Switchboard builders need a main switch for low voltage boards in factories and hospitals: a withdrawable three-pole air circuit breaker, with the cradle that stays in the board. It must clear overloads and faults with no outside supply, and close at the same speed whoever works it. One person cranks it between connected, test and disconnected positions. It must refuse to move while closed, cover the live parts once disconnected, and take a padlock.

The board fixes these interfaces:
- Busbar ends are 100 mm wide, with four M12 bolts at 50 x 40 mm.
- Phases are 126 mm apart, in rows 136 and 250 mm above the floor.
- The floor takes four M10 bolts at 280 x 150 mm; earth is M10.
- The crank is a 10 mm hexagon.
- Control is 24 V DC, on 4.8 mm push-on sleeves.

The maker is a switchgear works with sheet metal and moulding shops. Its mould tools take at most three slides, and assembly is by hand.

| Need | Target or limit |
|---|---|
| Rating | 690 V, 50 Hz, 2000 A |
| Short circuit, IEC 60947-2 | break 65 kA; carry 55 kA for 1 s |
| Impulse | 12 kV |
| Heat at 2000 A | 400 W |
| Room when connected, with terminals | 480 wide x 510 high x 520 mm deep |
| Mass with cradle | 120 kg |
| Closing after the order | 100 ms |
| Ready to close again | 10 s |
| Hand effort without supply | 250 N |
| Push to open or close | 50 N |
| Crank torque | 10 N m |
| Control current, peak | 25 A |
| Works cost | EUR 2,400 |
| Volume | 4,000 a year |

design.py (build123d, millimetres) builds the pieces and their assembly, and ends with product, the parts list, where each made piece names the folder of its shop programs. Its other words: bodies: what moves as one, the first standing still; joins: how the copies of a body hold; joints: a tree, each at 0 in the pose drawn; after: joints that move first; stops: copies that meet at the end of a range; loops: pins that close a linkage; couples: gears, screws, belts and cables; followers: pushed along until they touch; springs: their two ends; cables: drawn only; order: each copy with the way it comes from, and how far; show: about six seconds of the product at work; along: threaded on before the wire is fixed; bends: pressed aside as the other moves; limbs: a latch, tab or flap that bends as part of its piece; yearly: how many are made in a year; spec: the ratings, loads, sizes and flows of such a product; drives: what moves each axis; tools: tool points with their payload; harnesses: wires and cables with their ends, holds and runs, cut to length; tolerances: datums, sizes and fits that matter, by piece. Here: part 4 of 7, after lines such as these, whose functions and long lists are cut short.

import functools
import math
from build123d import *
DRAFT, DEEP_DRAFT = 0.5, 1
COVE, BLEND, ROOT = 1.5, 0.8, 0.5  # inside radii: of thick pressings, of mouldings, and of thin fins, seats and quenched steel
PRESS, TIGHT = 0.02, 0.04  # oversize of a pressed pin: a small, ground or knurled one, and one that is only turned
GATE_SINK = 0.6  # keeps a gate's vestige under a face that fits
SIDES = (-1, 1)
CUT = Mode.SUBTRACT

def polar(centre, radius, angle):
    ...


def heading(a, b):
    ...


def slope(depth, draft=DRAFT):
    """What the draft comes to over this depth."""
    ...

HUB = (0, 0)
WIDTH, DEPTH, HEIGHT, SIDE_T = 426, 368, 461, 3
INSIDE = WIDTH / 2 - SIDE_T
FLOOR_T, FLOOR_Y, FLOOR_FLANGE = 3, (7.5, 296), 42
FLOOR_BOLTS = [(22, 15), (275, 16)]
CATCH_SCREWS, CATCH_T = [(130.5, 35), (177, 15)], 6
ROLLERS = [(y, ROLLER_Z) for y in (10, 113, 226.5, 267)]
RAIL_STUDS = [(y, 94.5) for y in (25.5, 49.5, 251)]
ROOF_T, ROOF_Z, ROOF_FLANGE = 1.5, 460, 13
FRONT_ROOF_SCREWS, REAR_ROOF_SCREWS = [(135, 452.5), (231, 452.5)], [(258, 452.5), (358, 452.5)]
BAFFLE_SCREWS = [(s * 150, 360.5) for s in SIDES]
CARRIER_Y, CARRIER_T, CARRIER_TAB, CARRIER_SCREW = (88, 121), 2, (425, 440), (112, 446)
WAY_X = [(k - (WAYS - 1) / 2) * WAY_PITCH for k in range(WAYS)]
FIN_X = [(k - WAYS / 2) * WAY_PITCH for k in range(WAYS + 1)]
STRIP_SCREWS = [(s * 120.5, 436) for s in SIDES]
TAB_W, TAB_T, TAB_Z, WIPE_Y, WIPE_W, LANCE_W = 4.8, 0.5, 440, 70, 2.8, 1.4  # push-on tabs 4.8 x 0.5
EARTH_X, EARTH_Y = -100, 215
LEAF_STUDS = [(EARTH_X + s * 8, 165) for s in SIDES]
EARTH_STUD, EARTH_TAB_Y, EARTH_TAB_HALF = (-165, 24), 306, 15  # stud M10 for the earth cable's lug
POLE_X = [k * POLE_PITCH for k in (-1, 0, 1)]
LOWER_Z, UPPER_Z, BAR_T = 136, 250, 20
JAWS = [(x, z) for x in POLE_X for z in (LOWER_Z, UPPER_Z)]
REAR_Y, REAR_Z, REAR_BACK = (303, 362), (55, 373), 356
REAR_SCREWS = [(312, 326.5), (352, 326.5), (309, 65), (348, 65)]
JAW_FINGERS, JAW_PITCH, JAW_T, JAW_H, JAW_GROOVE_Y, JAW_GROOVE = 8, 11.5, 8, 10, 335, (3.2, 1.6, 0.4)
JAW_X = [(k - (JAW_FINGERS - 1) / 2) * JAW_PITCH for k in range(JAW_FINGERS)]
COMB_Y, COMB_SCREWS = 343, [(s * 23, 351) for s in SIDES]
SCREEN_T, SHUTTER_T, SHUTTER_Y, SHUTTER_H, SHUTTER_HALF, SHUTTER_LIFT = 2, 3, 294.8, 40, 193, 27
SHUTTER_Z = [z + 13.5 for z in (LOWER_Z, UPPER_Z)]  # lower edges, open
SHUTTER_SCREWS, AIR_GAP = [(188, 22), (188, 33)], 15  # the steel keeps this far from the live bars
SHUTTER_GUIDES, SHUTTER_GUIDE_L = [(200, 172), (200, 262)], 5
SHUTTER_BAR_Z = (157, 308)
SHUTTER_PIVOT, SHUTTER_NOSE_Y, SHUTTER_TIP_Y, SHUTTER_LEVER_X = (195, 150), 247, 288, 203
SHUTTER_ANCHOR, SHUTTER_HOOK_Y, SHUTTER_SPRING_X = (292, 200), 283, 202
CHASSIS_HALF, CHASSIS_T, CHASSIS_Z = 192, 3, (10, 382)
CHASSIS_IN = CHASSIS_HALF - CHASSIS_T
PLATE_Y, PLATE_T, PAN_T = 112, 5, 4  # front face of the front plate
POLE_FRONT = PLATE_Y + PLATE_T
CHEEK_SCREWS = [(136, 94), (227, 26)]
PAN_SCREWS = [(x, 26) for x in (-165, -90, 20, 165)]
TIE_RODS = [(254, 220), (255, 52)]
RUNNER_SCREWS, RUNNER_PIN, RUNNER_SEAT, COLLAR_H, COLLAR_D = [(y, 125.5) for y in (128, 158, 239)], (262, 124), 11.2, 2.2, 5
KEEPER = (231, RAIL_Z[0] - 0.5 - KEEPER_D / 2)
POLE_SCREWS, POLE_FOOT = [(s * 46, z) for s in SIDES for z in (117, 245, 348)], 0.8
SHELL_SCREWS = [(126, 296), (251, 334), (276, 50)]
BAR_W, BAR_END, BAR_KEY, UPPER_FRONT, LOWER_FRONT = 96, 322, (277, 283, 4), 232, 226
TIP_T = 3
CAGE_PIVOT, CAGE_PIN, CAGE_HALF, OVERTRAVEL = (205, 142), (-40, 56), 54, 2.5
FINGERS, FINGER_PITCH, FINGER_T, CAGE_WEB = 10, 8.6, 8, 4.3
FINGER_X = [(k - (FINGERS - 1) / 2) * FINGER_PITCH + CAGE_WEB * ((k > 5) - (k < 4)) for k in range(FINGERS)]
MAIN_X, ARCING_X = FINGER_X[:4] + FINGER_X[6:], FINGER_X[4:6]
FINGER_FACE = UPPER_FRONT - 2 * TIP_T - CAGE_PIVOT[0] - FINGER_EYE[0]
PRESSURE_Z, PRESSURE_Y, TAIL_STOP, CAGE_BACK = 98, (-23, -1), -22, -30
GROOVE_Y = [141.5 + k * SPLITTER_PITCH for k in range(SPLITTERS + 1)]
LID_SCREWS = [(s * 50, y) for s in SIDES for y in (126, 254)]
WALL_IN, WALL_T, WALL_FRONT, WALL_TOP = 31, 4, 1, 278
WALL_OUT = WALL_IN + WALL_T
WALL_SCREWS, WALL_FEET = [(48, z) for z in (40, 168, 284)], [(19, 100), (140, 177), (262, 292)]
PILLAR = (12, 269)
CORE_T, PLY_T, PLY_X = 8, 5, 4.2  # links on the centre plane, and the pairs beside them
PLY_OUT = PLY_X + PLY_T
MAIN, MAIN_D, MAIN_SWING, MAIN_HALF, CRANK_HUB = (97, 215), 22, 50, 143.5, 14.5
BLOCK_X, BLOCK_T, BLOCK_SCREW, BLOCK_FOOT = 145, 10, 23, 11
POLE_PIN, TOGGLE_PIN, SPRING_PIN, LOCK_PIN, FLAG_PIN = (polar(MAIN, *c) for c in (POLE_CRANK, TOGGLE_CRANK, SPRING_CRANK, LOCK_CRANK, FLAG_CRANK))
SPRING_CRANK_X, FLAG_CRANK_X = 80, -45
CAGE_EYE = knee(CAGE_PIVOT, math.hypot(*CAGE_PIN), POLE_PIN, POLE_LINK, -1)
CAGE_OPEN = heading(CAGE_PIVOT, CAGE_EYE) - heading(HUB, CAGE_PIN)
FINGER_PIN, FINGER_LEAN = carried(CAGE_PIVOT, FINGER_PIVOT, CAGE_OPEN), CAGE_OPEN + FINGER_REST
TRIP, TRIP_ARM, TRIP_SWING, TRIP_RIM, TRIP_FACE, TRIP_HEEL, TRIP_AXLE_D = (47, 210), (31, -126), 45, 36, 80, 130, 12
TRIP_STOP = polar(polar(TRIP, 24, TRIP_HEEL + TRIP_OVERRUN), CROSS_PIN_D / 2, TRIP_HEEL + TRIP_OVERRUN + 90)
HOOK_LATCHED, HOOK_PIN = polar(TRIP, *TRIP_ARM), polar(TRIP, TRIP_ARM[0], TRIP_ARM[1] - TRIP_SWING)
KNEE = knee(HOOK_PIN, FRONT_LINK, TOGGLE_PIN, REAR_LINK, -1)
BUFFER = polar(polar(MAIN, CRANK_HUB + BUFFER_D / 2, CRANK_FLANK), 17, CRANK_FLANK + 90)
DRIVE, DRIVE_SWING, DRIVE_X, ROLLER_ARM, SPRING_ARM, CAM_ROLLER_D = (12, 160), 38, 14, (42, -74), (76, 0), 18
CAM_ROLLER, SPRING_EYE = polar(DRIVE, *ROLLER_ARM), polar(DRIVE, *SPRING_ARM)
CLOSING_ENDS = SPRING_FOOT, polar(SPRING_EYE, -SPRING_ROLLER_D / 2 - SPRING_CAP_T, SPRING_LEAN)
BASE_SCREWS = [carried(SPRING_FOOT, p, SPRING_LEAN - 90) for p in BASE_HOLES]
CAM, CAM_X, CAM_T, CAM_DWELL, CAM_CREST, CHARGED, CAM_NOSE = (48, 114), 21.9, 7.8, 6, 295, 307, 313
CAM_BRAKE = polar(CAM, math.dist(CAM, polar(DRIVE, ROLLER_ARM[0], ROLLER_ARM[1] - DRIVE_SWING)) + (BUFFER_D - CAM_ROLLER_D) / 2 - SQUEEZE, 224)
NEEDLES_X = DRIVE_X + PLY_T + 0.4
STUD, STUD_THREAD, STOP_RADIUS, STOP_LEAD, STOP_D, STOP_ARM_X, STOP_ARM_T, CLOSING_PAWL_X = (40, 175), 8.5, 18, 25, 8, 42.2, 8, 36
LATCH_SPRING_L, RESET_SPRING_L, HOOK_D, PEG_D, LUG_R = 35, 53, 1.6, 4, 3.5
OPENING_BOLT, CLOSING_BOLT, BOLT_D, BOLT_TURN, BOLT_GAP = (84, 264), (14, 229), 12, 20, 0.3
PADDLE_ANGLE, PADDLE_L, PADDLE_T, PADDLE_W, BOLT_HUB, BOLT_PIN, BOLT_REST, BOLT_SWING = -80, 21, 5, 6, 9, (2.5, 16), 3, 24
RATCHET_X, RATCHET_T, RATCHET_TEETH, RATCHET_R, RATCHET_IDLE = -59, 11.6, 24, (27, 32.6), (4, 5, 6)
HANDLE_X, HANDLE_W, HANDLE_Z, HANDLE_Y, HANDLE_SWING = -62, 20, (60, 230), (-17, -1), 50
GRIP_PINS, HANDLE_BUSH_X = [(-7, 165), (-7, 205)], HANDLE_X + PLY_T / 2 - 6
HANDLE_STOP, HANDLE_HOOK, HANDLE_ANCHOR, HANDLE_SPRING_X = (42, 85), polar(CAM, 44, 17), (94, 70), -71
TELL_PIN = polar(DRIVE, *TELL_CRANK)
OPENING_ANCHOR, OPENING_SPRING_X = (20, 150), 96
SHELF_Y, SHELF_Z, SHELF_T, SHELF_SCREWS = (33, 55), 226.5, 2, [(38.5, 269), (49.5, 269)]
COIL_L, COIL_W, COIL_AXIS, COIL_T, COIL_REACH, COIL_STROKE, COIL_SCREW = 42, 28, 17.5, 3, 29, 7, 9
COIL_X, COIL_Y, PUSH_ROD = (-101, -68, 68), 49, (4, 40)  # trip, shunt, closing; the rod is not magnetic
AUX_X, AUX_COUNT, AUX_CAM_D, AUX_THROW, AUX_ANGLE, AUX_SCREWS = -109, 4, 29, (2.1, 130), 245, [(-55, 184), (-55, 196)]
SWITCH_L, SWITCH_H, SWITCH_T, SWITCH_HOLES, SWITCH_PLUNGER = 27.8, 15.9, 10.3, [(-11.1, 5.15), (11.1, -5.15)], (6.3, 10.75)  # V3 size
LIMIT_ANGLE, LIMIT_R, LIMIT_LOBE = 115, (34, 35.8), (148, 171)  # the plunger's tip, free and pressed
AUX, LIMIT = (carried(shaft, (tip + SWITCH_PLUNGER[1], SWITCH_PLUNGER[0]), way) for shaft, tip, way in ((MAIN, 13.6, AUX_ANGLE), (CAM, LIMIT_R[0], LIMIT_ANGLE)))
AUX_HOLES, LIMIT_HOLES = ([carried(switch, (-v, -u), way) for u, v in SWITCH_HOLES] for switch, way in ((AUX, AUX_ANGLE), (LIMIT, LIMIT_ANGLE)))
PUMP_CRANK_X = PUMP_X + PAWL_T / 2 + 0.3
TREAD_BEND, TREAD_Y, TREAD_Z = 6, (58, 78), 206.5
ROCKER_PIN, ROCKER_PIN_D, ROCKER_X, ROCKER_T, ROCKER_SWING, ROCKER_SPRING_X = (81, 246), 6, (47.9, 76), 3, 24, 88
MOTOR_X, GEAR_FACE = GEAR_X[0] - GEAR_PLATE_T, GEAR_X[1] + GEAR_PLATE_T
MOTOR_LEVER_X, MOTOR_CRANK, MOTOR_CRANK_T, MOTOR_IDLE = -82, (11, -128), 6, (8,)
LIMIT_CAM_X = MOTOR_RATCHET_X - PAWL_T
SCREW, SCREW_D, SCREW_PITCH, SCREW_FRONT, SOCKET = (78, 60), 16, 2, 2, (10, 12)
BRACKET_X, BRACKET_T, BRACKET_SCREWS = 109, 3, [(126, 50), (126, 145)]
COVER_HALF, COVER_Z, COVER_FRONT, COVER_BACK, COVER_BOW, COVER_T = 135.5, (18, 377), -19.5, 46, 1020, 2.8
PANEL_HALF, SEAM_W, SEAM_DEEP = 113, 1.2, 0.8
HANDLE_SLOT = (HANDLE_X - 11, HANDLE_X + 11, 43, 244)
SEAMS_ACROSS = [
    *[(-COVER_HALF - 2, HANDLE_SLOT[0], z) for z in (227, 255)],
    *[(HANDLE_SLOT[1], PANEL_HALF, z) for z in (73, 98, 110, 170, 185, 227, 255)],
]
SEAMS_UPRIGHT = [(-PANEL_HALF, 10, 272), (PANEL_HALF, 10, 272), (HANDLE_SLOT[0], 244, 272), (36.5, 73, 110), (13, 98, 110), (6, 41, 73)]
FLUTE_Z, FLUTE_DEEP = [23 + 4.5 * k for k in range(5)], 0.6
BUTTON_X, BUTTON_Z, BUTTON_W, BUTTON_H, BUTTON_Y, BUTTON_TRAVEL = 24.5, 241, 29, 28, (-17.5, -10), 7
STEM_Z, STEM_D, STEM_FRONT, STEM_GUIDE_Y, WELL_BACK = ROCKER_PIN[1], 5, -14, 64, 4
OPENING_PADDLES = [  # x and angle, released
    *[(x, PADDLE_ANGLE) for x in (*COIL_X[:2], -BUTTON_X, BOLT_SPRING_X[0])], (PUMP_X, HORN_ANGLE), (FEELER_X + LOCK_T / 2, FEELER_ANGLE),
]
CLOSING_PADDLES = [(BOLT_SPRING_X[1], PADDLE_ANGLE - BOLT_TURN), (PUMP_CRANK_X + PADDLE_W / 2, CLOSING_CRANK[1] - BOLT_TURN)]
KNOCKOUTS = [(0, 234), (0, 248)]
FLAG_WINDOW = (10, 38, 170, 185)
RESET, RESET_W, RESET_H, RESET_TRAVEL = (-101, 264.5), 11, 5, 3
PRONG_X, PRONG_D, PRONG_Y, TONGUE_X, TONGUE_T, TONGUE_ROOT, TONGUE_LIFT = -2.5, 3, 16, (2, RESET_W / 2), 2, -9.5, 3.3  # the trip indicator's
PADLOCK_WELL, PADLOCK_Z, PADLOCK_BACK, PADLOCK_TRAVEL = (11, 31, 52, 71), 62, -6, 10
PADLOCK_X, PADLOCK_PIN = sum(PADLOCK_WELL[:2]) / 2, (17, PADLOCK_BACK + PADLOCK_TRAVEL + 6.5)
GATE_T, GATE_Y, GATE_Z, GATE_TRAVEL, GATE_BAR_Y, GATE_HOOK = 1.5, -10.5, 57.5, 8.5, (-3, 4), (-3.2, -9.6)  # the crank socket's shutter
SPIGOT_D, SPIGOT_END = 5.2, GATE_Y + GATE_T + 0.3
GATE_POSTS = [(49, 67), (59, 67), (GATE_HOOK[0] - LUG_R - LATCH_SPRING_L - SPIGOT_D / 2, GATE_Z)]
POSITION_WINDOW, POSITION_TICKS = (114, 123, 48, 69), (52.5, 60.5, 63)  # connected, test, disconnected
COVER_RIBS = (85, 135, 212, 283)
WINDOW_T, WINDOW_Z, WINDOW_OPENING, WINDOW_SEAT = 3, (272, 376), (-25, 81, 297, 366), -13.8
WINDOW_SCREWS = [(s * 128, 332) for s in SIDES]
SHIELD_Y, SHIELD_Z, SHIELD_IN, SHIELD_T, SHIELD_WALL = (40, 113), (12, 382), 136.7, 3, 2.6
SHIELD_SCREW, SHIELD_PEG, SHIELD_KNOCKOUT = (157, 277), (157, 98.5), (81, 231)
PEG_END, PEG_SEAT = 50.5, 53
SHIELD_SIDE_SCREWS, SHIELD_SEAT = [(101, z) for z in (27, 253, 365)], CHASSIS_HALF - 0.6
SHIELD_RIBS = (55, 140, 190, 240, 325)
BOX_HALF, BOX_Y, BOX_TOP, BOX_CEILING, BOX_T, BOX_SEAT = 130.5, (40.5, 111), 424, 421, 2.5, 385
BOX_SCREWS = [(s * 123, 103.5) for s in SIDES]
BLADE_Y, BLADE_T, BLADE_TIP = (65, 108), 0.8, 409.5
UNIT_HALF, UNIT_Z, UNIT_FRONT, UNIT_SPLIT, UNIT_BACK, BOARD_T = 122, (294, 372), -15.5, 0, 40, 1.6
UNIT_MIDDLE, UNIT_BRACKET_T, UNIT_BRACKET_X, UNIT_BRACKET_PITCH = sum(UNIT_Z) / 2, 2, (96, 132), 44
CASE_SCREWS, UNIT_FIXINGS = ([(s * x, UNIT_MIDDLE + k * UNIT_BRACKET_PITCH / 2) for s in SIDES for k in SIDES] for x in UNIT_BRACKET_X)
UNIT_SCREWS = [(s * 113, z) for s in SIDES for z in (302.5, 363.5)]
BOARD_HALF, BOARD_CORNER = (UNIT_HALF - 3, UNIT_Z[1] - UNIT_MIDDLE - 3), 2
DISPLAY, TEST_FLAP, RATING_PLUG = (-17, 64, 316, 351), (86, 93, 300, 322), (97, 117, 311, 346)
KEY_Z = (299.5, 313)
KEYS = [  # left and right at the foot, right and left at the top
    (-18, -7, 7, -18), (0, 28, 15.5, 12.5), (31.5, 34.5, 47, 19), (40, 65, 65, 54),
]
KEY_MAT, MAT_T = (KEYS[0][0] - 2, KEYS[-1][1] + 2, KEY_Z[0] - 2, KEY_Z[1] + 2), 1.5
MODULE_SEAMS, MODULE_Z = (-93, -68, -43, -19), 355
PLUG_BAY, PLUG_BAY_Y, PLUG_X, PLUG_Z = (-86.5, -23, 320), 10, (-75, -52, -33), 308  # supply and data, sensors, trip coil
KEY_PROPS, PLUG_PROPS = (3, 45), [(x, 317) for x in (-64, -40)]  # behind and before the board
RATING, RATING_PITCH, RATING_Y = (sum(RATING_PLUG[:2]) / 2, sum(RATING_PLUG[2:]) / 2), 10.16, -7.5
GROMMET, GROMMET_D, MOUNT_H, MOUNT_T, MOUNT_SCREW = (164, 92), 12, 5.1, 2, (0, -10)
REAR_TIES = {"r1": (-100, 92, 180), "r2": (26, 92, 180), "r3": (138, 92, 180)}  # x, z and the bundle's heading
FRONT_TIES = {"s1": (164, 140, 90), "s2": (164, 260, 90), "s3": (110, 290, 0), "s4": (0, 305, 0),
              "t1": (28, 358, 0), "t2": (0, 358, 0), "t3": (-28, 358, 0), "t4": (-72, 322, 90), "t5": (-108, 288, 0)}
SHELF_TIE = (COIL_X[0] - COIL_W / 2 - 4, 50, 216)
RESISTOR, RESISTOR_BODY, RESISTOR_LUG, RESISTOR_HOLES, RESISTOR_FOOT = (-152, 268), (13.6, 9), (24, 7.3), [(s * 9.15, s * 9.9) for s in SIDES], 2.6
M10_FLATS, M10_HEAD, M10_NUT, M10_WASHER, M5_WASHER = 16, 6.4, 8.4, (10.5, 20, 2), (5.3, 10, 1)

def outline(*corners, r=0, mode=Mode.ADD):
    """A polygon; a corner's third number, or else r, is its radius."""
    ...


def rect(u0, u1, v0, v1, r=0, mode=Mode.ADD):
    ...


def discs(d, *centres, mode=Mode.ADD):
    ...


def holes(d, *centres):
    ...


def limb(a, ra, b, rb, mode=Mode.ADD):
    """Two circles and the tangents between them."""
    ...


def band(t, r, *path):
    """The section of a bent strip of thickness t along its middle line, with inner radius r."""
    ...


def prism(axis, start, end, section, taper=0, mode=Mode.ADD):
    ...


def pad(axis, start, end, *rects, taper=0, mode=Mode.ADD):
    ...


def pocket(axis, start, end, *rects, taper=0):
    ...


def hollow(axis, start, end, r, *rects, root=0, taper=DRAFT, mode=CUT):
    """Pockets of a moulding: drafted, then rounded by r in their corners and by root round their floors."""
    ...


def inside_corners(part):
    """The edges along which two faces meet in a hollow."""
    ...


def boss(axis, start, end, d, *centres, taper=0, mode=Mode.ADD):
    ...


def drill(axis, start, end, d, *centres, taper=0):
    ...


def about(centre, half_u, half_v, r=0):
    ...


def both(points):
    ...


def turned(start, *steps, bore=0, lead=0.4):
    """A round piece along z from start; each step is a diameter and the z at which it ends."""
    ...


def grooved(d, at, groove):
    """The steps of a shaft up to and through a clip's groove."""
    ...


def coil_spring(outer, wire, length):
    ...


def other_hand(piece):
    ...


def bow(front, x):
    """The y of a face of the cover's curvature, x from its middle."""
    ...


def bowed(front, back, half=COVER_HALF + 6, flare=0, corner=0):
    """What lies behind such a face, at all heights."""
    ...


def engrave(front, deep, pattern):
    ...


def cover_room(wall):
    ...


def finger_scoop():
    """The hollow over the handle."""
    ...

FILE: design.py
def make_cover():
    t, face, ear = COVER_T, COVER_FRONT - 1, SHIELD_Y[0] + SHIELD_T
    buttons, stems = both([(BUTTON_X, BUTTON_Z)]), both([(BUTTON_X, STEM_Z)])
    floor = BUTTON_Y[1] + BUTTON_TRAVEL
    slot_left, slot_right, _, slot_top = HANDLE_SLOT
    left, right, low, high = PADLOCK_WELL
    with BuildSketch() as seams:
        for start, end, z in SEAMS_ACROSS:
            rect(start, end, z - SEAM_W / 2, z + SEAM_W / 2)
        for x, start, end in SEAMS_UPRIGHT:
            rect(x - SEAM_W / 2, x + SEAM_W / 2, start, end)
        for z in POSITION_TICKS:
            rect(POSITION_WINDOW[1], POSITION_WINDOW[1] + 4, z - 0.5, z + 0.5)
        discs(9.5, *KNOCKOUTS)
        holes(7.5, *KNOCKOUTS)
    with BuildSketch() as flutes:
        for z in FLUTE_Z:
            rect(-PANEL_HALF, PANEL_HALF, z - 1, z + 1)
    with BuildSketch() as ribs:
        for z in COVER_RIBS:
            rect(-COVER_HALF, COVER_HALF, z - 0.7, z + 0.7)
    with BuildSketch() as lining:
        outline((face, slot_top - 1), (-9, slot_top), (-7, slot_top), (-7, slot_top + 1.5), (-14, slot_top + 6.5), (-18, slot_top + 16), (face, slot_top + 16))
    with BuildPart() as part:
        prism("y", face, 0, ribs)
        add(bowed(COVER_FRONT + 2 * t, COVER_BACK), mode=CUT)
        pad("y", face, floor + 2, *[about(b, BUTTON_W / 2 + 2.2, BUTTON_H / 2 + 2.2, 2) for b in buttons], taper=DRAFT)
        boss("y", floor, WELL_BACK, 12, *stems, taper=DRAFT)
        pad("y", face, PADLOCK_BACK + t, (left - 2, right + 2, low - 2, high + 2, 2), taper=DRAFT)
        pad("y", PADLOCK_BACK + t, PADLOCK_BACK + 5, (left, right, PADLOCK_Z - 3, PADLOCK_Z + 3, 1), taper=DRAFT)
        pad("y", face, 0, about(RESET, RESET_W / 2 + 2.2, RESET_H / 2 + 2.2, 1), taper=DRAFT)
        boss("y", face, COVER_FRONT + 8, 24, SCREW, taper=DRAFT)
        boss("y", face, GATE_Y, 6.6, *GATE_POSTS, taper=DRAFT)
        add(cover_room(0) - cover_room(t))
        add(cover_room(0), mode=Mode.INTERSECT)
        fillet(inside_corners(part), t / 4)
        with BuildPart():
            boss("y", face, 4, 7.5, *WINDOW_SCREWS, taper=DRAFT)
            pad("y", face, 2, *[(x, math.copysign(COVER_HALF, x), z - 1.2, z + 1.2) for x, z in WINDOW_SCREWS], taper=DRAFT)
            prism("x", slot_left - 2, slot_right + 2, lining)
            add(cover_room(1), mode=Mode.INTERSECT)
        boss("y", GATE_Y, SPIGOT_END, SPIGOT_D, *GATE_POSTS, taper=DRAFT)
        engrave(COVER_FRONT, SEAM_DEEP, seams)
        engrave(COVER_FRONT, FLUTE_DEEP, flutes)
        pocket("y", face, 0, HANDLE_SLOT, POSITION_WINDOW, (2 - UNIT_HALF, UNIT_HALF - 2, UNIT_Z[0] + 1, UNIT_Z[1] - 2, 2),
               *[(s * FLAG_WINDOW[0], s * FLAG_WINDOW[1], *FLAG_WINDOW[2:]) for s in SIDES], about(RESET, RESET_W / 2 + 0.4, RESET_H / 2 + 0.4), taper=DRAFT)
        add(finger_scoop(), mode=CUT)
        pocket("y", face, floor, *[about(b, BUTTON_W / 2 + 0.2, BUTTON_H / 2 + 0.2, 0.5) for b in buttons], taper=DRAFT)
        drill("y", floor, WELL_BACK - 2, 8.6, *stems, taper=DRAFT)
        drill("y", floor, WELL_BACK, STEM_D + 0.2, *stems)
        pocket("y", face, PADLOCK_BACK, (*PADLOCK_WELL, 1), taper=DRAFT)
        pocket("y", PADLOCK_BACK, PADLOCK_BACK + 5, (left + 1.75, right - 1.75, PADLOCK_Z - 1.25, PADLOCK_Z + 1.25), taper=DRAFT)
        drill("y", face, 0, 20, SCREW, taper=DRAFT)
        drill("y", 4, face, 3, *WINDOW_SCREWS, taper=DRAFT)
        drill("y", SPIGOT_END, GATE_Y - 5, 2.3, *GATE_POSTS)
        pad("y", COVER_BACK, ear, *[(s * (COVER_HALF - 0.5), s * (x + 8), z - 12, z + 12) for s in SIDES for x, z in (SHIELD_SCREW, SHIELD_PEG)], taper=1)
        boss("y", COVER_BACK, COVER_BACK + 8, 7.5, *both([SHIELD_SCREW]), taper=DRAFT)
        drill("y", ear, COVER_BACK + 8, 2.8, *both([SHIELD_SCREW]))
        boss("y", COVER_BACK, PEG_SEAT, 12.5, *both([SHIELD_PEG]), taper=1)  # cups for the shields' bosses
        drill("y", ear, PEG_END, 7.8, *both([SHIELD_PEG]), taper=1)
        drill("y", PEG_END, PEG_SEAT, 4, *both([SHIELD_PEG]))
    return part.part


def make_window():
    """A collar round its opening reaches in to the trip unit's face."""
    (low, high), (left, right, sill, lintel), half, face = WINDOW_Z, WINDOW_OPENING, COVER_HALF + 0.5, COVER_FRONT - WINDOW_T
    with BuildSketch() as pane:
        outline((1 - PANEL_HALF, low), (PANEL_HALF - 1, low), (PANEL_HALF - 1, 283), (half, 296), (half, high), (-half, high), (-half, 296), (1 - PANEL_HALF, 283), r=1.5)
        holes(4, *WINDOW_SCREWS)
    with BuildPart() as part:
        prism("y", face, 0, pane)
        add(bowed(COVER_FRONT, COVER_BACK), mode=CUT)
        pad("y", face, 0, (left - 1.8, right + 1.8, sill - 1.8, lintel + 1.8, 3.8), taper=1)
        add(bowed(UNIT_FRONT - 0.3, COVER_BACK), mode=CUT)
        add(bowed(face, COVER_BACK), mode=Mode.INTERSECT)
        fillet(inside_corners(part), BLEND)
        hollow("y", face, 0, 2, WINDOW_OPENING, taper=1)
        drill("y", COVER_FRONT, WINDOW_SEAT, 7.5, *WINDOW_SCREWS)
    return part.part


@functools.cache
def make_shield():
    t, (front, back), (low, high) = SHIELD_T, SHIELD_Y, SHIELD_Z
    with BuildSketch() as plan:
        outline((0, front), (CHASSIS_HALF - slope(back - front, DEEP_DRAFT), front, 3.5), (CHASSIS_HALF, back), (0, back))
    with BuildSketch() as ring:
        discs(27, SHIELD_KNOCKOUT)
        holes(25, SHIELD_KNOCKOUT)
    with BuildPart() as part:
        pad("y", back, front, (BOX_HALF + 0.3, WIDTH, low, high), taper=DEEP_DRAFT)
        prism("z", low, high, plan, mode=Mode.INTERSECT)
        pocket("y", back, front + t, (0, CHASSIS_HALF - SHIELD_WALL, low + SHIELD_WALL, high - SHIELD_WALL), taper=DEEP_DRAFT)
        pad("y", front + 1, front + 3 * t, *[(SHIELD_IN + 2, CHASSIS_IN, z - 0.7, z + 0.7) for z in SHIELD_RIBS], taper=DRAFT)
        fillet(inside_corners(part), BLEND)
        boss("y", front + t, PEG_END, 7.2, SHIELD_PEG, taper=1)
        pocket("y", front, back, (0, SHIELD_IN, 0, COVER_Z[1] + 1.15), taper=DRAFT)
        prism("x", CHASSIS_HALF, CHASSIS_HALF - 1.2, ring, mode=CUT)
        drill("x", CHASSIS_IN, CHASSIS_HALF, 4.5, *SHIELD_SIDE_SCREWS)
        drill("x", SHIELD_SEAT, CHASSIS_HALF, 8.5, *SHIELD_SIDE_SCREWS)
        drill("y", front, front + t, 4, SHIELD_SCREW)
        drill("y", front, front + 1.5, 8.5, SHIELD_SCREW)
        drill("y", front, front + 0.4, 6.4, SHIELD_PEG)
        drill("y", PEG_END, front + 2.4, 2.8, SHIELD_PEG)
    return part.part


def make_left_shield():
    return other_hand(make_shield())


def make_contact_box():
    t, (front, back), base, tail = BOX_T, BOX_Y, CHASSIS_Z[1], BLADE_Y[0]
    with BuildPart() as room:
        pad("z", base, BOX_CEILING, (t - BOX_HALF, BOX_HALF - t, front + t, back - t), taper=DRAFT)
        pocket("z", BOX_CEILING, base, *[about((x + math.copysign(5, x), y + 5), 12.4, 12.4, 3) for x, y in BOX_SCREWS], taper=DRAFT)
    with BuildPart() as part:
        pad("z", base, BOX_TOP, (-BOX_HALF, BOX_HALF, front, back, 1.5), taper=DRAFT)
        add(room.part, mode=CUT)
        pad("z", BOX_CEILING, BOX_CEILING - 9, *[about((x, tail + 4), 0.7, 10) for x in FIN_X], taper=DRAFT)  # barriers
        fillet(inside_corners(part), BLEND)
        pocket("y", front, front + 2 * t, (t - BOX_HALF, BOX_HALF - t, base, base + 2))
        hollow("z", BOX_TOP, BOX_SEAT, 1, *[about(place, 5.2, 5.2) for place in BOX_SCREWS], root=BLEND)
        drill("z", base, BOX_SEAT, 4.5, *BOX_SCREWS)
        for deep, end in ((BLADE_T, BLADE_Y[1] + 0.2), (2 * BLADE_T, tail + 2 * BLADE_T), (BOX_TOP - BOX_CEILING, tail + BLADE_T + 0.1)):
            pocket("z", BOX_TOP, BOX_TOP - deep, *[(x - TAB_W / 2 - 0.1, x + TAB_W / 2 + 0.1, tail - 0.1, end) for x in WAY_X])
    return part.part

def make_contact_blade():
    """Its tail is a push-on tab 4.8 x 0.8, with a lance that springs out under the box's roof."""
    t, y, root = BLADE_T, BLADE_Y[0] + BLADE_T / 2, BOX_CEILING - 5
    with BuildSketch() as section:
        band(t, t, (BLADE_Y[1], BOX_TOP - t / 2), (y, BOX_TOP - t / 2), (y, BLADE_TIP))
    with BuildSketch() as lance:
        band(t, 2, (y, root), (y, root + 1), (y + 0.55, BOX_CEILING - 0.1))
    with BuildPart() as part:
        prism("x", -TAB_W / 2, TAB_W / 2, section)
        pocket("y", y - t, y + t, (-LANCE_W, LANCE_W, root, BOX_CEILING + 0.55))
        prism("x", -LANCE_W / 2, LANCE_W / 2, lance)
    return part.part


def make_button():
    (front, back), stem = BUTTON_Y, (0, STEM_Z - BUTTON_Z)
    with BuildPart() as part:
        pad("y", back, front, about(HUB, BUTTON_W / 2 - 0.2, BUTTON_H / 2 - 0.2, 1), taper=DRAFT)
        drill("x", -BUTTON_W, BUTTON_W, 100, (front - 48, 0))
        pocket("y", back, front + 4, about(HUB, BUTTON_W / 2 - 2, BUTTON_H / 2 - 2, 1), taper=DRAFT)
        boss("y", front + 4, back, 8.4, stem, taper=DRAFT)
        fillet(inside_corners(part), BLEND)
        drill("y", STEM_FRONT, back, STEM_D - 4 * PRESS, stem)
    return part.part


def make_button_stem():
    return turned(STEM_FRONT, *grooved(STEM_D, WELL_BACK, 4), (STEM_D, ROCKER_PIN[0] - ROCKER_PIN_D / 2), lead=1)


def make_button_spring():
    return coil_spring(7.6, 0.6, WELL_BACK - 2 - BUTTON_Y[1])


def make_reset_button():
    """The head of the trip coil's plunger lifts its tongue by the ramp, the hook lets go of the yoke, and the button springs out."""
    leg, t, half_w, half_h = COIL_Y - COIL_L / 2, TONGUE_T, RESET_W / 2, RESET_H / 2
    face, stem = bow(COVER_FRONT, RESET[0]) + 1, PRONG_X + PRONG_D
    with BuildSketch() as plan:
        outline((-half_w, face), (half_w, face), (half_w, TONGUE_ROOT, 0), (stem, TONGUE_ROOT), (stem, PRONG_Y), (-half_w, PRONG_Y),
                *[(-half_w - out, RESET_TRAVEL + along, 0) for out, along in ((0, 2), (2, 2), (2, 0), (0, 0))], r=0.5)
    with BuildSketch() as tongue:
        outline((TONGUE_ROOT - 1, 0), (TONGUE_ROOT - 1, -t), (17, -t, 1), (17, -9.5), (21.5, -11.4), (24, -11.4, 1), (leg - 0.5, -4.5), (leg - 0.5, -t),
                (leg + COIL_T, -t), (leg + COIL_T, -t - 1.4), (leg + COIL_T + 1, -t - 1.4), (leg + 7, -1), (leg + 7, 0))
    with BuildPart() as part:
        for s in SIDES:
            prism("z", 0, s * half_h, plan, DRAFT)
        with BuildPart():
            prism("x", *TONGUE_X, tongue)
            pad("z", 0, -12, (*TONGUE_X, face, COIL_Y), taper=DRAFT, mode=Mode.INTERSECT)
        boss("y", PRONG_Y - 1, leg + 7, PRONG_D, (PRONG_X, 0))
        pocket("z", half_h, -0.5, (PRONG_X - 1, PRONG_X + 1, TONGUE_ROOT - 1.5, PRONG_Y - 2, 0.8), taper=1)
    return part.part


def make_indicator_spring():
    return coil_spring(4.5, 0.4, COIL_Y - COIL_L / 2 - PRONG_Y)


def make_padlock_slide():
    """Pulled out, it shows a hole for a padlock."""
    half = (PADLOCK_WELL[1] - PADLOCK_WELL[0]) / 2 - 2
    with BuildSketch() as section:
        band(2, 2, (COVER_FRONT + 0.5, 7), (COVER_FRONT + 0.5, 0), (PADLOCK_BACK + PADLOCK_TRAVEL + 12, 0))
    with BuildPart() as part:
        prism("x", -half, half, section)
        pad("z", -1, 1, (-half - 1.3, half + 1.3, PADLOCK_BACK - 4, PADLOCK_BACK))
        drill("z", -1, 1, 6, (0, -12))
        drill("z", -1, 1, 3, (PADLOCK_PIN[0] - PADLOCK_X, PADLOCK_PIN[1]))
    return part.part


def make_socket_shutter():
    """The padlock slide's pin runs in its slanted slot, and draws it across the hole for the crank."""
    t, (x, y), left, right = GATE_T, PADLOCK_PIN, PADLOCK_WELL[1] + 3, SCREW[0] - 11
    pulled, (first, second, _), (front, back) = (x - GATE_TRAVEL, y - PADLOCK_TRAVEL), GATE_POSTS, GATE_BAR_Y
    end, lug, tip, *_ = about(GATE_HOOK, LUG_R, LUG_R)
    with BuildSketch() as plan:
        outline((end, tip), (lug, tip), (lug, front), (right, front, 0), (left + 6, back), (x + 4, back), (x + 4, y + 4), (x - 2.5, y + 4),
                (pulled[0] - 4, back), (end, back), r=1.5)
        limb(PADLOCK_PIN, 1.6, pulled, 1.6, mode=CUT)
        holes(HOOK_D, GATE_HOOK)
    with BuildSketch() as section:
        band(t, t, (front, 0), (GATE_Y + t / 2, 0), (GATE_Y + t / 2, 15.5))
    with BuildSketch() as guide:
        limb((first[0] - GATE_TRAVEL, first[1] - GATE_Z), SPIGOT_D / 2 + 0.15, (second[0], second[1] - GATE_Z), SPIGOT_D / 2 + 0.15)
    with BuildPart() as part:
        prism("z", -t / 2, t / 2, plan)
        prism("x", left, right, section)
        prism("y", GATE_Y, GATE_Y + t, guide, mode=CUT)
    return part.part


# Trip unit


def make_unit_case():
    (low, high), t, (left, right, lintel), board = UNIT_Z, 2.5, PLUG_BAY, UNIT_SPLIT + BOARD_T
    corners = [(x + math.copysign(6, x), z + math.copysign(6, z - UNIT_MIDDLE)) for x, z in UNIT_SCREWS]
    with BuildPart() as room:
        pad("y", UNIT_SPLIT, UNIT_BACK - t, (t - UNIT_HALF, UNIT_HALF - t, low + t, high - t), taper=DRAFT)
        pocket("y", UNIT_BACK, PLUG_BAY_Y - t, (left - t, right + t, 0, lintel + t, 4), taper=DRAFT)
        pocket("y", UNIT_BACK, board, *[(x - 0.9, x + 0.9, low, KEY_Z[1] - 4) for x in KEY_PROPS], taper=DRAFT)
        pocket("y", UNIT_BACK, board, *[about(corner, 10 + t, 10 + t, 4 + t) for corner in corners], taper=DRAFT)
        drill("y", UNIT_BACK, UNIT_BACK - 13, 7, *CASE_SCREWS, taper=DRAFT)
    with BuildPart() as part:
        pad("y", UNIT_SPLIT, UNIT_BACK, (-UNIT_HALF, UNIT_HALF, low, high, 3), taper=DRAFT)
        add(room.part, mode=CUT)
        pocket("y", UNIT_BACK, PLUG_BAY_Y, (left, right, 0, lintel, 2), taper=DRAFT)
        pocket("y", UNIT_BACK, board + 3, *[about(corner, 10, 10, 4) for corner in corners], taper=DRAFT)
        fillet(inside_corners(part), BLEND)
        pocket("y", PLUG_BAY_Y, PLUG_BAY_Y - t, (left + 2, right - 2, PLUG_Z - 8, PLUG_Z + 8, 2), taper=1)
        drill("y", UNIT_SPLIT, UNIT_BACK, 3.2, *UNIT_SCREWS)
        drill("y", UNIT_BACK, UNIT_BACK - 13, 2.9, *CASE_SCREWS, taper=DRAFT)
    return part.part


def keys(grow):
    low, high = KEY_Z
    with BuildSketch() as shapes:
        for a, b, c, d in KEYS:
            outline((a - 2 * grow, low - grow), (b + 2 * grow, low - grow), (c + 2 * grow, high + grow), (d - 2 * grow, high + grow), r=1.5)
    return shapes


def make_unit_face():
    (low, high), t, (left, right, _, top) = UNIT_Z, 2.5, KEY_MAT
    with BuildSketch() as seams:
        rect(2 - UNIT_HALF, MODULE_SEAMS[-1] + 0.5, MODULE_Z - 0.5, MODULE_Z + 0.5)
        for x in MODULE_SEAMS:
            rect(x - 0.5, x + 0.5, MODULE_Z, high - 3)
        rect(80, 81, low + 3, high - 3)
        rect(*TEST_FLAP, 1)
    with BuildSketch() as frame:  # presses the keypad's mat on the board
        rect(left - 0.4, right + 0.4, low - 3, top, 2.5)
        rect(left + 1, right - 1, 0, top - 1.4, 1.1, mode=CUT)
    with BuildPart() as room:
        pad("y", UNIT_SPLIT, UNIT_FRONT, (t - UNIT_HALF, UNIT_HALF - t, low + t, high - t, 1.5), taper=DRAFT)
        add(bowed(UNIT_FRONT + t, UNIT_BACK), mode=Mode.INTERSECT)
        drill("y", UNIT_FRONT, UNIT_SPLIT, 6.5, *UNIT_SCREWS, taper=DRAFT)
        drill("y", UNIT_FRONT, UNIT_SPLIT, 3, *PLUG_PROPS, taper=DRAFT)
        prism("y", UNIT_FRONT + 2, UNIT_SPLIT - MAT_T, frame, DRAFT, CUT)
    with BuildPart() as part:
        pad("y", UNIT_SPLIT, UNIT_FRONT, (-UNIT_HALF, UNIT_HALF, low, high, 3), taper=DRAFT)
        add(bowed(UNIT_FRONT, UNIT_BACK), mode=Mode.INTERSECT)
        add(room.part, mode=CUT)
        fillet(inside_corners(part), BLEND)
        engrave(UNIT_FRONT, 0.5, seams)
        pocket("y", UNIT_FRONT, UNIT_SPLIT, (*DISPLAY, 1), (*RATING_PLUG, 2))
        prism("y", UNIT_SPLIT, UNIT_FRONT, keys(0.3), DRAFT, CUT)
        drill("y", UNIT_SPLIT, UNIT_SPLIT - 7, 2.3, *UNIT_SCREWS)
    return part.part


def make_unit_board():
    with BuildPart() as part:
        pad("z", 0, BOARD_T, about(HUB, *BOARD_HALF, BOARD_CORNER))
        drill("z", 0, BOARD_T, 3.2, *[(x, z - UNIT_MIDDLE) for x, z in UNIT_SCREWS])
        drill("z", 0, BOARD_T, 0.8, *[(RATING[0], UNIT_MIDDLE - RATING[1] + s * RATING_PITCH / 2) for s in SIDES])
    return part.part


def make_display():
    left, right, low, high = DISPLAY
    with BuildPart() as part:
        pad("y", UNIT_SPLIT, UNIT_FRONT + 5, (left - 2, right + 2, low - 0.5, high + 3))
    return part.part


def make_keypad():
    """Each key hangs in a thin web; conductive ink on its foot bridges two pads of the board."""
    with BuildPart() as part:
        pad("y", UNIT_SPLIT, UNIT_SPLIT - MAT_T, (*KEY_MAT, 1))
        prism("y", UNIT_SPLIT, UNIT_FRONT - 2, keys(0), DRAFT)
        add(bowed(UNIT_FRONT - 1, UNIT_BACK), mode=Mode.INTERSECT)
        prism("y", UNIT_SPLIT, UNIT_SPLIT - MAT_T + 0.6, keys(0.35), mode=CUT)
    return part.part


def make_rating_plug():
    left, right, low, high = RATING_PLUG
    seat = (left - TIGHT, right + TIGHT, low - TIGHT, high + TIGHT, 2 + TIGHT)
    with BuildPart() as part:
        pad("y", RATING_Y - 2.5, UNIT_FRONT, seat, taper=DRAFT)
        pad("y", RATING_Y, RATING_Y - 2.5, seat)
        pad("y", RATING_Y, UNIT_SPLIT, seat, taper=DRAFT)
        add(bowed(UNIT_FRONT - 1, UNIT_BACK), mode=Mode.INTERSECT)
        hollow("y", UNIT_SPLIT, RATING_Y, COVE, (left + 2, right - 2, low + 2, high - 2), root=1, taper=1)
        hollow("y", UNIT_SPLIT, RATING_Y, ROOT, (RATING[0] - 3, RATING[0] + 3, low - 2, low + GATE_SINK), taper=1)  # the gate's pocket
        drill("z", RATING[1] - 6.5, RATING[1] + 6.5, 2.5, (RATING[0], RATING_Y))  # the resistor's bed
    return part.part


def make_rating_resistor():
    """Tells the unit its rated current; the leads plug into two pin sockets of the board."""
    with BuildPart() as part:
        with BuildLine(Plane.YZ) as lead:
            FilletPolyline(*[(y, s * RATING_PITCH / 2) for y, s in ((BOARD_T - RATING_Y, -1), (0, -1), (0, 1), (BOARD_T - RATING_Y, 1))], radius=1)
        with BuildSketch(Plane(lead.line @ 0, z_dir=lead.line % 0)):
            Circle(0.3)
        sweep()
        add(turned(-3.2, (2.4, 3.2)))
    return part.part


def make_unit_bracket():
    t, (inner, outer), half = UNIT_BRACKET_T, UNIT_BRACKET_X, UNIT_BRACKET_PITCH / 2
    front, back = UNIT_BACK + t / 2, PLATE_Y - t / 2
    with BuildSketch() as plan:
        band(t, t, (inner - 8, front), (inner + 11, front), (inner + 11, back), (outer + 8, back))
    with BuildPart() as part:
        prism("z", -half - 8, half + 8, plan)
        drill("y", UNIT_BACK, UNIT_BACK + t, 4, (inner, -half), (inner, half))
        drill("y", PLATE_Y - t, PLATE_Y, 4.5, (outer, -half), (outer, half))
    return part.part


# Wiring


def make_tie_mount():
    """A tie passes under its bridge either way."""
    with BuildPart() as part:
        pad("z", 0, MOUNT_T, (-4.7, 4.7, MOUNT_SCREW[1] - 4.7, 0, 2))
        pad("z", 0, MOUNT_H, about(HUB, 4.7, 4.7, 1))
        pocket("z", 0, MOUNT_H - 1.5, about(HUB, 5, 2.6), about(HUB, 2.6, 5))
        drill("z", 0, MOUNT_T, 4.3, MOUNT_SCREW)
    return part.part


def make_grommet():
    r, end = GROMMET_D / 2, PLATE_T + 3
    with BuildPart() as part:
        with BuildSketch(Plane.XZ):
            outline((r - 1.2, -1.5, 1), (r + 1.2, -1.5, 1), (r + 1.2, 0), (r, 0), (r, PLATE_T), (r + 0.3, PLATE_T), (r - 0.3, end), (r - 1.2, end, 0.5))
        revolve(axis=Axis.Z)
        pocket("z", 0.5, end, about(HUB, r + 1, 0.5), about(HUB, 0.5, r + 1))
    return part.part


def make_resistor_housing():
    half, axis = RESISTOR_BODY[0], RESISTOR_LUG[1]
    with BuildPart() as part:
        pad("x", -half, half, (-7, 7, 0, 2 * axis, 1))
        pocket("x", -half, half, *[about((y, 2 * axis), 0.6, 1.5) for y in (-3, 0, 3)], *[about((s * 7, z), 1.2, 0.6) for s in SIDES for z in (7, 10)])
        pad("z", 0, RESISTOR_FOOT, *[about((x, y / 2), 4.4, 9, 2) for x, y in RESISTOR_HOLES])
        drill("z", 0, RESISTOR_FOOT, 3.2, *RESISTOR_HOLES)
        drill("x", -half, half, RESISTOR_BODY[1], (0, axis))
    return part.part


def make_holding_resistor():
    (half, d), reach = RESISTOR_BODY, RESISTOR_LUG[0]
    return turned(-reach, (2, -half), (d, half), (2, reach))


# Places of the copies


def flat(x, pivot=HUB, angle=0):
    return Location((x, *pivot), (angle, 0, 0))


def on_x(x, point, way=1, angle=0):
    return Plane((x, *point), (0, *polar(HUB, 1, angle)), (way, 0, 0)).location


def on_y(y, point, way=-1):
    return Plane((point[0], y, point[1]), (1, 0, 0), (0, way, 0)).location


def on_z(z, point):
    return Pos(*point, z)


def toward(x, start, end, skip=0):
    return flat(x, polar(start, skip, heading(start, end)), heading(start, end) - 90)


def sideways(x, *points, way=1):
    """On the left side first, then on the right."""
    return [on_x(s * x, point, s * way) for s in SIDES for point in points]


def paired(x, t, pivot=HUB, angle=0, middle=0):
    return [flat(middle - x - t, pivot, angle), flat(middle + x, pivot, angle)]


HOME = [Location()]
JAW_ROWS = [Pos(x, 0, z) * Rot(0, turn, 0) * Pos(0, 0, BAR_T / 2) for x, z in JAWS for turn in (0, 180)]
POLES = [Pos(x, 0, 0) for x in POLE_X]
LOWER_BARS = [Pos(x, 0, LOWER_Z) for x in POLE_X]
CAGES = [flat(x, CAGE_PIVOT, CAGE_OPEN) for x in POLE_X]
FINGER_ROWS = [flat(x, FINGER_PIN, FINGER_LEAN) for x in POLE_X]
COIL_FRAMES = [Pos(x, COIL_Y, SHELF_Z + SHELF_T + COIL_AXIS) for x in COIL_X]
COIL_AXES = [frame * on_y(0, HUB, 1) for frame in COIL_FRAMES]
SWITCHES = [on_x(AUX_X + (k + 1) * SWITCH_T, AUX, -1, AUX_ANGLE - 90) for k in range(AUX_COUNT)] + [on_x(GEAR_FACE + SWITCH_T, LIMIT, -1, LIMIT_ANGLE - 90)]
BOLT_ARMS = [on_x(x, bolt, 1, angle + turn) for bolt, turn, arms in ((OPENING_BOLT, -BOLT_REST, OPENING_PADDLES), (CLOSING_BOLT, BOLT_TURN, CLOSING_PADDLES)) for x, angle in arms]
SHUTTER_HOOK = (SHUTTER_HOOK_Y, SHUTTER_BAR_Z[1])
LINK_PINS = [on_x(x, p, 1 if x > 0 else -1) for p in (CAGE_EYE, POLE_PIN) for x in POLE_X] + [on_x(0, TOGGLE_PIN, -1)]
HANDLE_PLANE = HANDLE_X - PLY_T / 2
MOUNTS = {name: on_y(y, (x, z), way) * Rot(0, 0, angle) for ties, y, way in ((REAR_TIES, POLE_FRONT, 1), (FRONT_TIES, PLATE_Y, -1)) for name, (x, z, angle) in ties.items()}
MOUNTS["shelf"] = Plane(SHELF_TIE, (0, 0, 1), (-1, 0, 0)).location


def make_shutter_spring():
    return coil_spring(7, 0.7, math.dist(SHUTTER_ANCHOR, SHUTTER_HOOK) - 3.3)


PLACES = {
    "Floor": HOME,
    "Side plate": paired(INSIDE, SIDE_T),
    "Floor bolt": sideways(WIDTH / 2, *FLOOR_BOLTS),
    "Floor nut": sideways(INSIDE - FLOOR_T, *FLOOR_BOLTS, way=-1),
    "Racking catch": paired(INSIDE - FLOOR_T - CATCH_T, CATCH_T),
    "Catch screw": sideways(WIDTH / 2, *CATCH_SCREWS),
    "Left rail": [flat(-INSIDE)],
    "Rail": [flat(INSIDE)],
    "Rail roller": sideways(INSIDE - 0.3, *ROLLERS, way=-1),
    "Roller pin": sideways(WIDTH / 2, *ROLLERS),
    "Rail stud": sideways(WIDTH / 2, *RAIL_STUDS),
    "Front roof": HOME,
    "Vent roof": HOME,
    "Roof screw": sideways(WIDTH / 2, CARRIER_SCREW, *FRONT_ROOF_SCREWS, *REAR_ROOF_SCREWS),
    "Gas baffle": HOME,
    "Baffle screw": [on_z(ROOF_Z, p) for p in BAFFLE_SCREWS],
    "Terminal carrier": HOME,
    "Terminal strip": HOME,
    "Strip screw": [on_y(CARRIER_Y[0] + CARRIER_T, p, 1) for p in STRIP_SCREWS],
    "Sliding contact": [flat(x) for x in WAY_X],
    "Earth leaf": [flat(EARTH_X)],
    "Leaf stud": [on_z(0, p) for p in LEAF_STUDS],
    "Leaf nut": [on_z(FLOOR_T + 0.8, p) for p in LEAF_STUDS],
    "Earth bolt": [on_y(EARTH_TAB_Y, EARTH_STUD)],
    "Earth nut": [on_y(EARTH_TAB_Y + FLOOR_T + k * (M10_NUT + M10_WASHER[2]), EARTH_STUD, 1) for k in range(2)],
    "Earth washer": [on_y(EARTH_TAB_Y + FLOOR_T + M10_NUT, EARTH_STUD, 1)],
    "Rear wall": HOME,
    "Rear wall screw": sideways(WIDTH / 2, *REAR_SCREWS),
    "Rear terminal": [Pos(x, 0, z) for x, z in JAWS],
    "Jaw finger": [row * flat(x) for row in JAW_ROWS for x in JAW_X],
    "Jaw comb": JAW_ROWS,
    "Jaw spring": JAW_ROWS,
    "Comb screw": [row * on_z(JAW_H + 0.8, p) for row in JAW_ROWS for p in COMB_SCREWS],
    "Jaw screw": [row * on_y(REAR_Y[1], (0, JAW_H / 2), 1) for row in JAW_ROWS],
    "Jaw screen": [Pos(0, REAR_Y[0], 0)],
    "Shutter guide": [on_y(REAR_Y[0] - SCREEN_T, p) for p in both(SHUTTER_GUIDES)],
    "Guide screw": [on_y(REAR_Y[0] - SCREEN_T - SHUTTER_GUIDE_L, p) for p in both(SHUTTER_GUIDES)],
    "Shutter": [Pos(0, SHUTTER_Y, z) for z in SHUTTER_Z],
    "Left shutter bar": HOME,
    "Shutter bar": HOME,
    "Shutter screw": [on_y(SHUTTER_Y, (x, z + edge)) for edge in SHUTTER_Z for x, z in both(SHUTTER_SCREWS)],
    "Shutter lever": paired(SHUTTER_LEVER_X, 4, SHUTTER_PIVOT),
    "Lever stud": sideways(INSIDE, SHUTTER_PIVOT, way=-1),
    "Lever clip": sideways(SHUTTER_LEVER_X - 0.1, SHUTTER_PIVOT, way=-1),
    "Shutter anchor": sideways(INSIDE, SHUTTER_ANCHOR, way=-1),
    "Shutter spring": [toward(s * SHUTTER_SPRING_X, SHUTTER_ANCHOR, SHUTTER_HOOK, 3) for s in SIDES],
    "Front plate": HOME,
    "Pan": HOME,
    "Pan screw": [on_y(PLATE_Y, p) for p in PAN_SCREWS],
    "Left cheek": [flat(-CHASSIS_IN)],
    "Cheek": [flat(CHASSIS_IN)],
    "Cheek screw": sideways(CHASSIS_HALF, *CHEEK_SCREWS),
    "Tie rod": [on_x(0, p) for p in TIE_RODS],
    "Tie rod screw": sideways(CHASSIS_HALF, *TIE_RODS),
    "Left runner": [flat(-CHASSIS_HALF)],
    "Runner": [flat(CHASSIS_HALF)],
    "Runner pin": sideways(CHASSIS_IN, RUNNER_PIN),
    "Runner screw": sideways(CHASSIS_HALF + RUNNER_SEAT, *RUNNER_SCREWS),
    "Keeper": sideways(CHASSIS_HALF, KEEPER),
    "Right shell": POLES,
    "Left shell": POLES,
    "Shell screw": [on_x(x - 6, p, -1) for x in POLE_X for p in SHELL_SCREWS],
    "Pole screw": [pole * on_y(PLATE_Y, p) for pole in POLES for p in POLE_SCREWS],
    "Upper bar": [Pos(x, 0, UPPER_Z) for x in POLE_X],
    "Lower bar": LOWER_BARS,
    "Fixed pad": [Pos(x + s * (3 * FINGER_PITCH + CAGE_WEB), UPPER_FRONT - TIP_T, UPPER_Z) for x in POLE_X for s in SIDES],
    "Rear arc runner": [Pos(x, 0, UPPER_Z) for x in POLE_X],
    "Sensor core": LOWER_BARS,
    "Sensor winding": LOWER_BARS,
    "Current sensor": LOWER_BARS,
    "Contact cage": CAGES,
    "Cage axle": [on_x(x, CAGE_PIVOT) for x in POLE_X],
    "Finger pin": [on_x(x, FINGER_PIN) for x in POLE_X],
    "Finger clip": [on_x(x + s * (CAGE_HALF + 0.2), FINGER_PIN, s) for x in POLE_X for s in SIDES],
    "Main finger": [row * flat(x) for row in FINGER_ROWS for x in MAIN_X],
    "Main tip": [row * Pos(x, FINGER_FACE, 0) for row in FINGER_ROWS for x in MAIN_X],
    "Arcing finger": [row * flat(x) for row in FINGER_ROWS for x in ARCING_X],
    "Arcing tip": [row * Pos(x, FINGER_FACE, 0) for row in FINGER_ROWS for x in ARCING_X],
    "Pressure spring": [cage * on_y(PRESSURE_Y[0], (x, PRESSURE_Z), 1) for cage in CAGES for x in FINGER_X],
    "Pole link": [flat(x - CORE_T / 2, POLE_PIN, heading(POLE_PIN, CAGE_EYE)) for x in POLE_X],
    "Link pin": LINK_PINS,
    "Link clip": [pin * Pos(0, 0, PLY_OUT + 0.1) for pin in LINK_PINS],
    "Chute body": POLES,
    "Splitter": [Pos(x, y, 0) for x in POLE_X for y in GROOVE_Y[1:]],
    "Front arc runner": [Pos(x, GROOVE_Y[0], 0) for x in POLE_X],
    "Chute baffle": POLES,
    "Chute lid": POLES,
    "Lid screw": [pole * on_z(CHASSIS_Z[1] - 3, p) for pole in POLES for p in LID_SCREWS],
    "Main shaft": [on_x(0, MAIN)],
    "Centre crank": paired(PLY_X, PLY_T, MAIN),
    "Pole crank": [place for x in POLE_X[::2] for place in paired(PLY_X, PLY_T, MAIN, middle=x)],
    "Spring crank": [flat(SPRING_CRANK_X, MAIN)],
    "Flag crank": [flat(FLAG_CRANK_X, MAIN)],
    "Catch crank": [flat(PUMP_CRANK_X + TREAD_BEND, MAIN)],
    "Flag pin": [on_x(FLAG_CRANK_X - 1, FLAG_PIN), on_x(CLOSING_PAWL_X, TELL_PIN)],
    "Auxiliary cam": [on_x(AUX_X, polar(MAIN, *AUX_THROW))],
    "Bearing block": [flat(s * (BLOCK_X + BLOCK_T / 2), MAIN) for s in SIDES],
    "Main bush": sideways(BLOCK_X, MAIN, way=-1),
    "Block screw": [on_y(PLATE_Y - BLOCK_FOOT, p) for p in both([(BLOCK_X + BLOCK_T / 2, MAIN[1] + s * BLOCK_SCREW) for s in SIDES])],
    "Spring pin": [on_x(SPRING_CRANK_X + PLY_T, SPRING_PIN), on_x(HANDLE_PLANE, HANDLE_HOOK, -1)],
    "Spring anchor": [on_x(BRACKET_X, OPENING_ANCHOR, -1)],
    "Opening spring": [toward(OPENING_SPRING_X, OPENING_ANCHOR, SPRING_PIN, 4)],
    "Switch bracket": HOME,
    "Switch bracket screw": [on_y(PLATE_Y - BRACKET_T, p) for p in AUX_SCREWS],
    "Auxiliary switch": SWITCHES,
    "Switch plunger": SWITCHES,
    "Switch screw": [on_x(AUX_X, p, -1) for p in AUX_HOLES],
    "Left wall": HOME,
    "Right wall": HOME,
    "Wall washer": [on_y(PLATE_Y - WALL_T, p) for p in both(WALL_SCREWS)],
    "Wall screw": [on_y(PLATE_Y - WALL_T - M5_WASHER[2], p) for p in both(WALL_SCREWS)],
    "Pillar": [on_x(0, PILLAR)],
    "Pillar screw": sideways(WALL_OUT, PILLAR),
    "Trip axle": [on_x(0, TRIP)],
    "Trip lever": [flat(-CORE_T / 2, TRIP, -TRIP_SWING)],
    "Front link": paired(PLY_X, PLY_T, HOOK_PIN, heading(HOOK_PIN, KNEE)),
    "Hook pin": [on_x(0, HOOK_PIN)],
    "Knee pin": [on_x(0, KNEE)],
    "Knee roller": sideways(0, KNEE),
    "Rear link": [flat(-CORE_T / 2, KNEE, heading(KNEE, TOGGLE_PIN))],
    "Buffer pin": [on_x(0, BUFFER), on_x(0, TRIP_STOP), on_x(0, CAM_BRAKE)],
    "Buffer": [on_x(0, BUFFER), on_x(0, CAM_BRAKE)],
    "Drive shaft": [on_x(0, DRIVE)],
    "Drive lever": paired(DRIVE_X, PLY_T, DRIVE),
    "Follower pin": [on_x(0, CAM_ROLLER)],
    "Cam roller": sideways(0, CAM_ROLLER),
    "Bearing cup": sideways(NEEDLES_X, CAM_ROLLER),
    "Bearing needles": sideways(NEEDLES_X, CAM_ROLLER),
    "Lever buffer": [flat(0, DRIVE)],
    "Roller clip": sideways(DRIVE_X + PLY_T + 0.1, KNEE),
    "Follower clip": sideways(CAM_X + CAM_T - 1.9, CAM_ROLLER),
    "Cap pin": [on_x(0, SPRING_EYE)],
    "Telltale crank": [flat(CLOSING_PAWL_X, DRIVE)],
    "Spring roller": [on_x(0, SPRING_EYE)],
    "Spring base": [toward(0, *CLOSING_ENDS)],
    "Base screw": sideways(WALL_OUT, *BASE_SCREWS),
    "Spring guide": [toward(0, *CLOSING_ENDS)],
    "Spring cap": [toward(0, *CLOSING_ENDS[::-1])],
    "Outer closing spring": [toward(0, *CLOSING_ENDS)],
    "Inner closing spring": [toward(0, *CLOSING_ENDS)],
    "Cam shaft": [on_x(0, CAM)],
    "Cam": paired(CAM_X, CAM_T, CAM),
    "Cam bush": sideways(WALL_IN, CAM, way=-1),
    "Cam shaft clip": [on_x(HANDLE_BUSH_X - 0.1, CAM, -1), on_x(STOP_ARM_X + STOP_ARM_T, CAM), on_x(MOTOR_LEVER_X + PLY_T + 0.1, CAM), on_x(LIMIT_CAM_X - 0.1, CAM, -1)],

    "Ratchet wheel": [flat(RATCHET_X + k * RATCHET_T / 2, CAM) for k in range(2)],
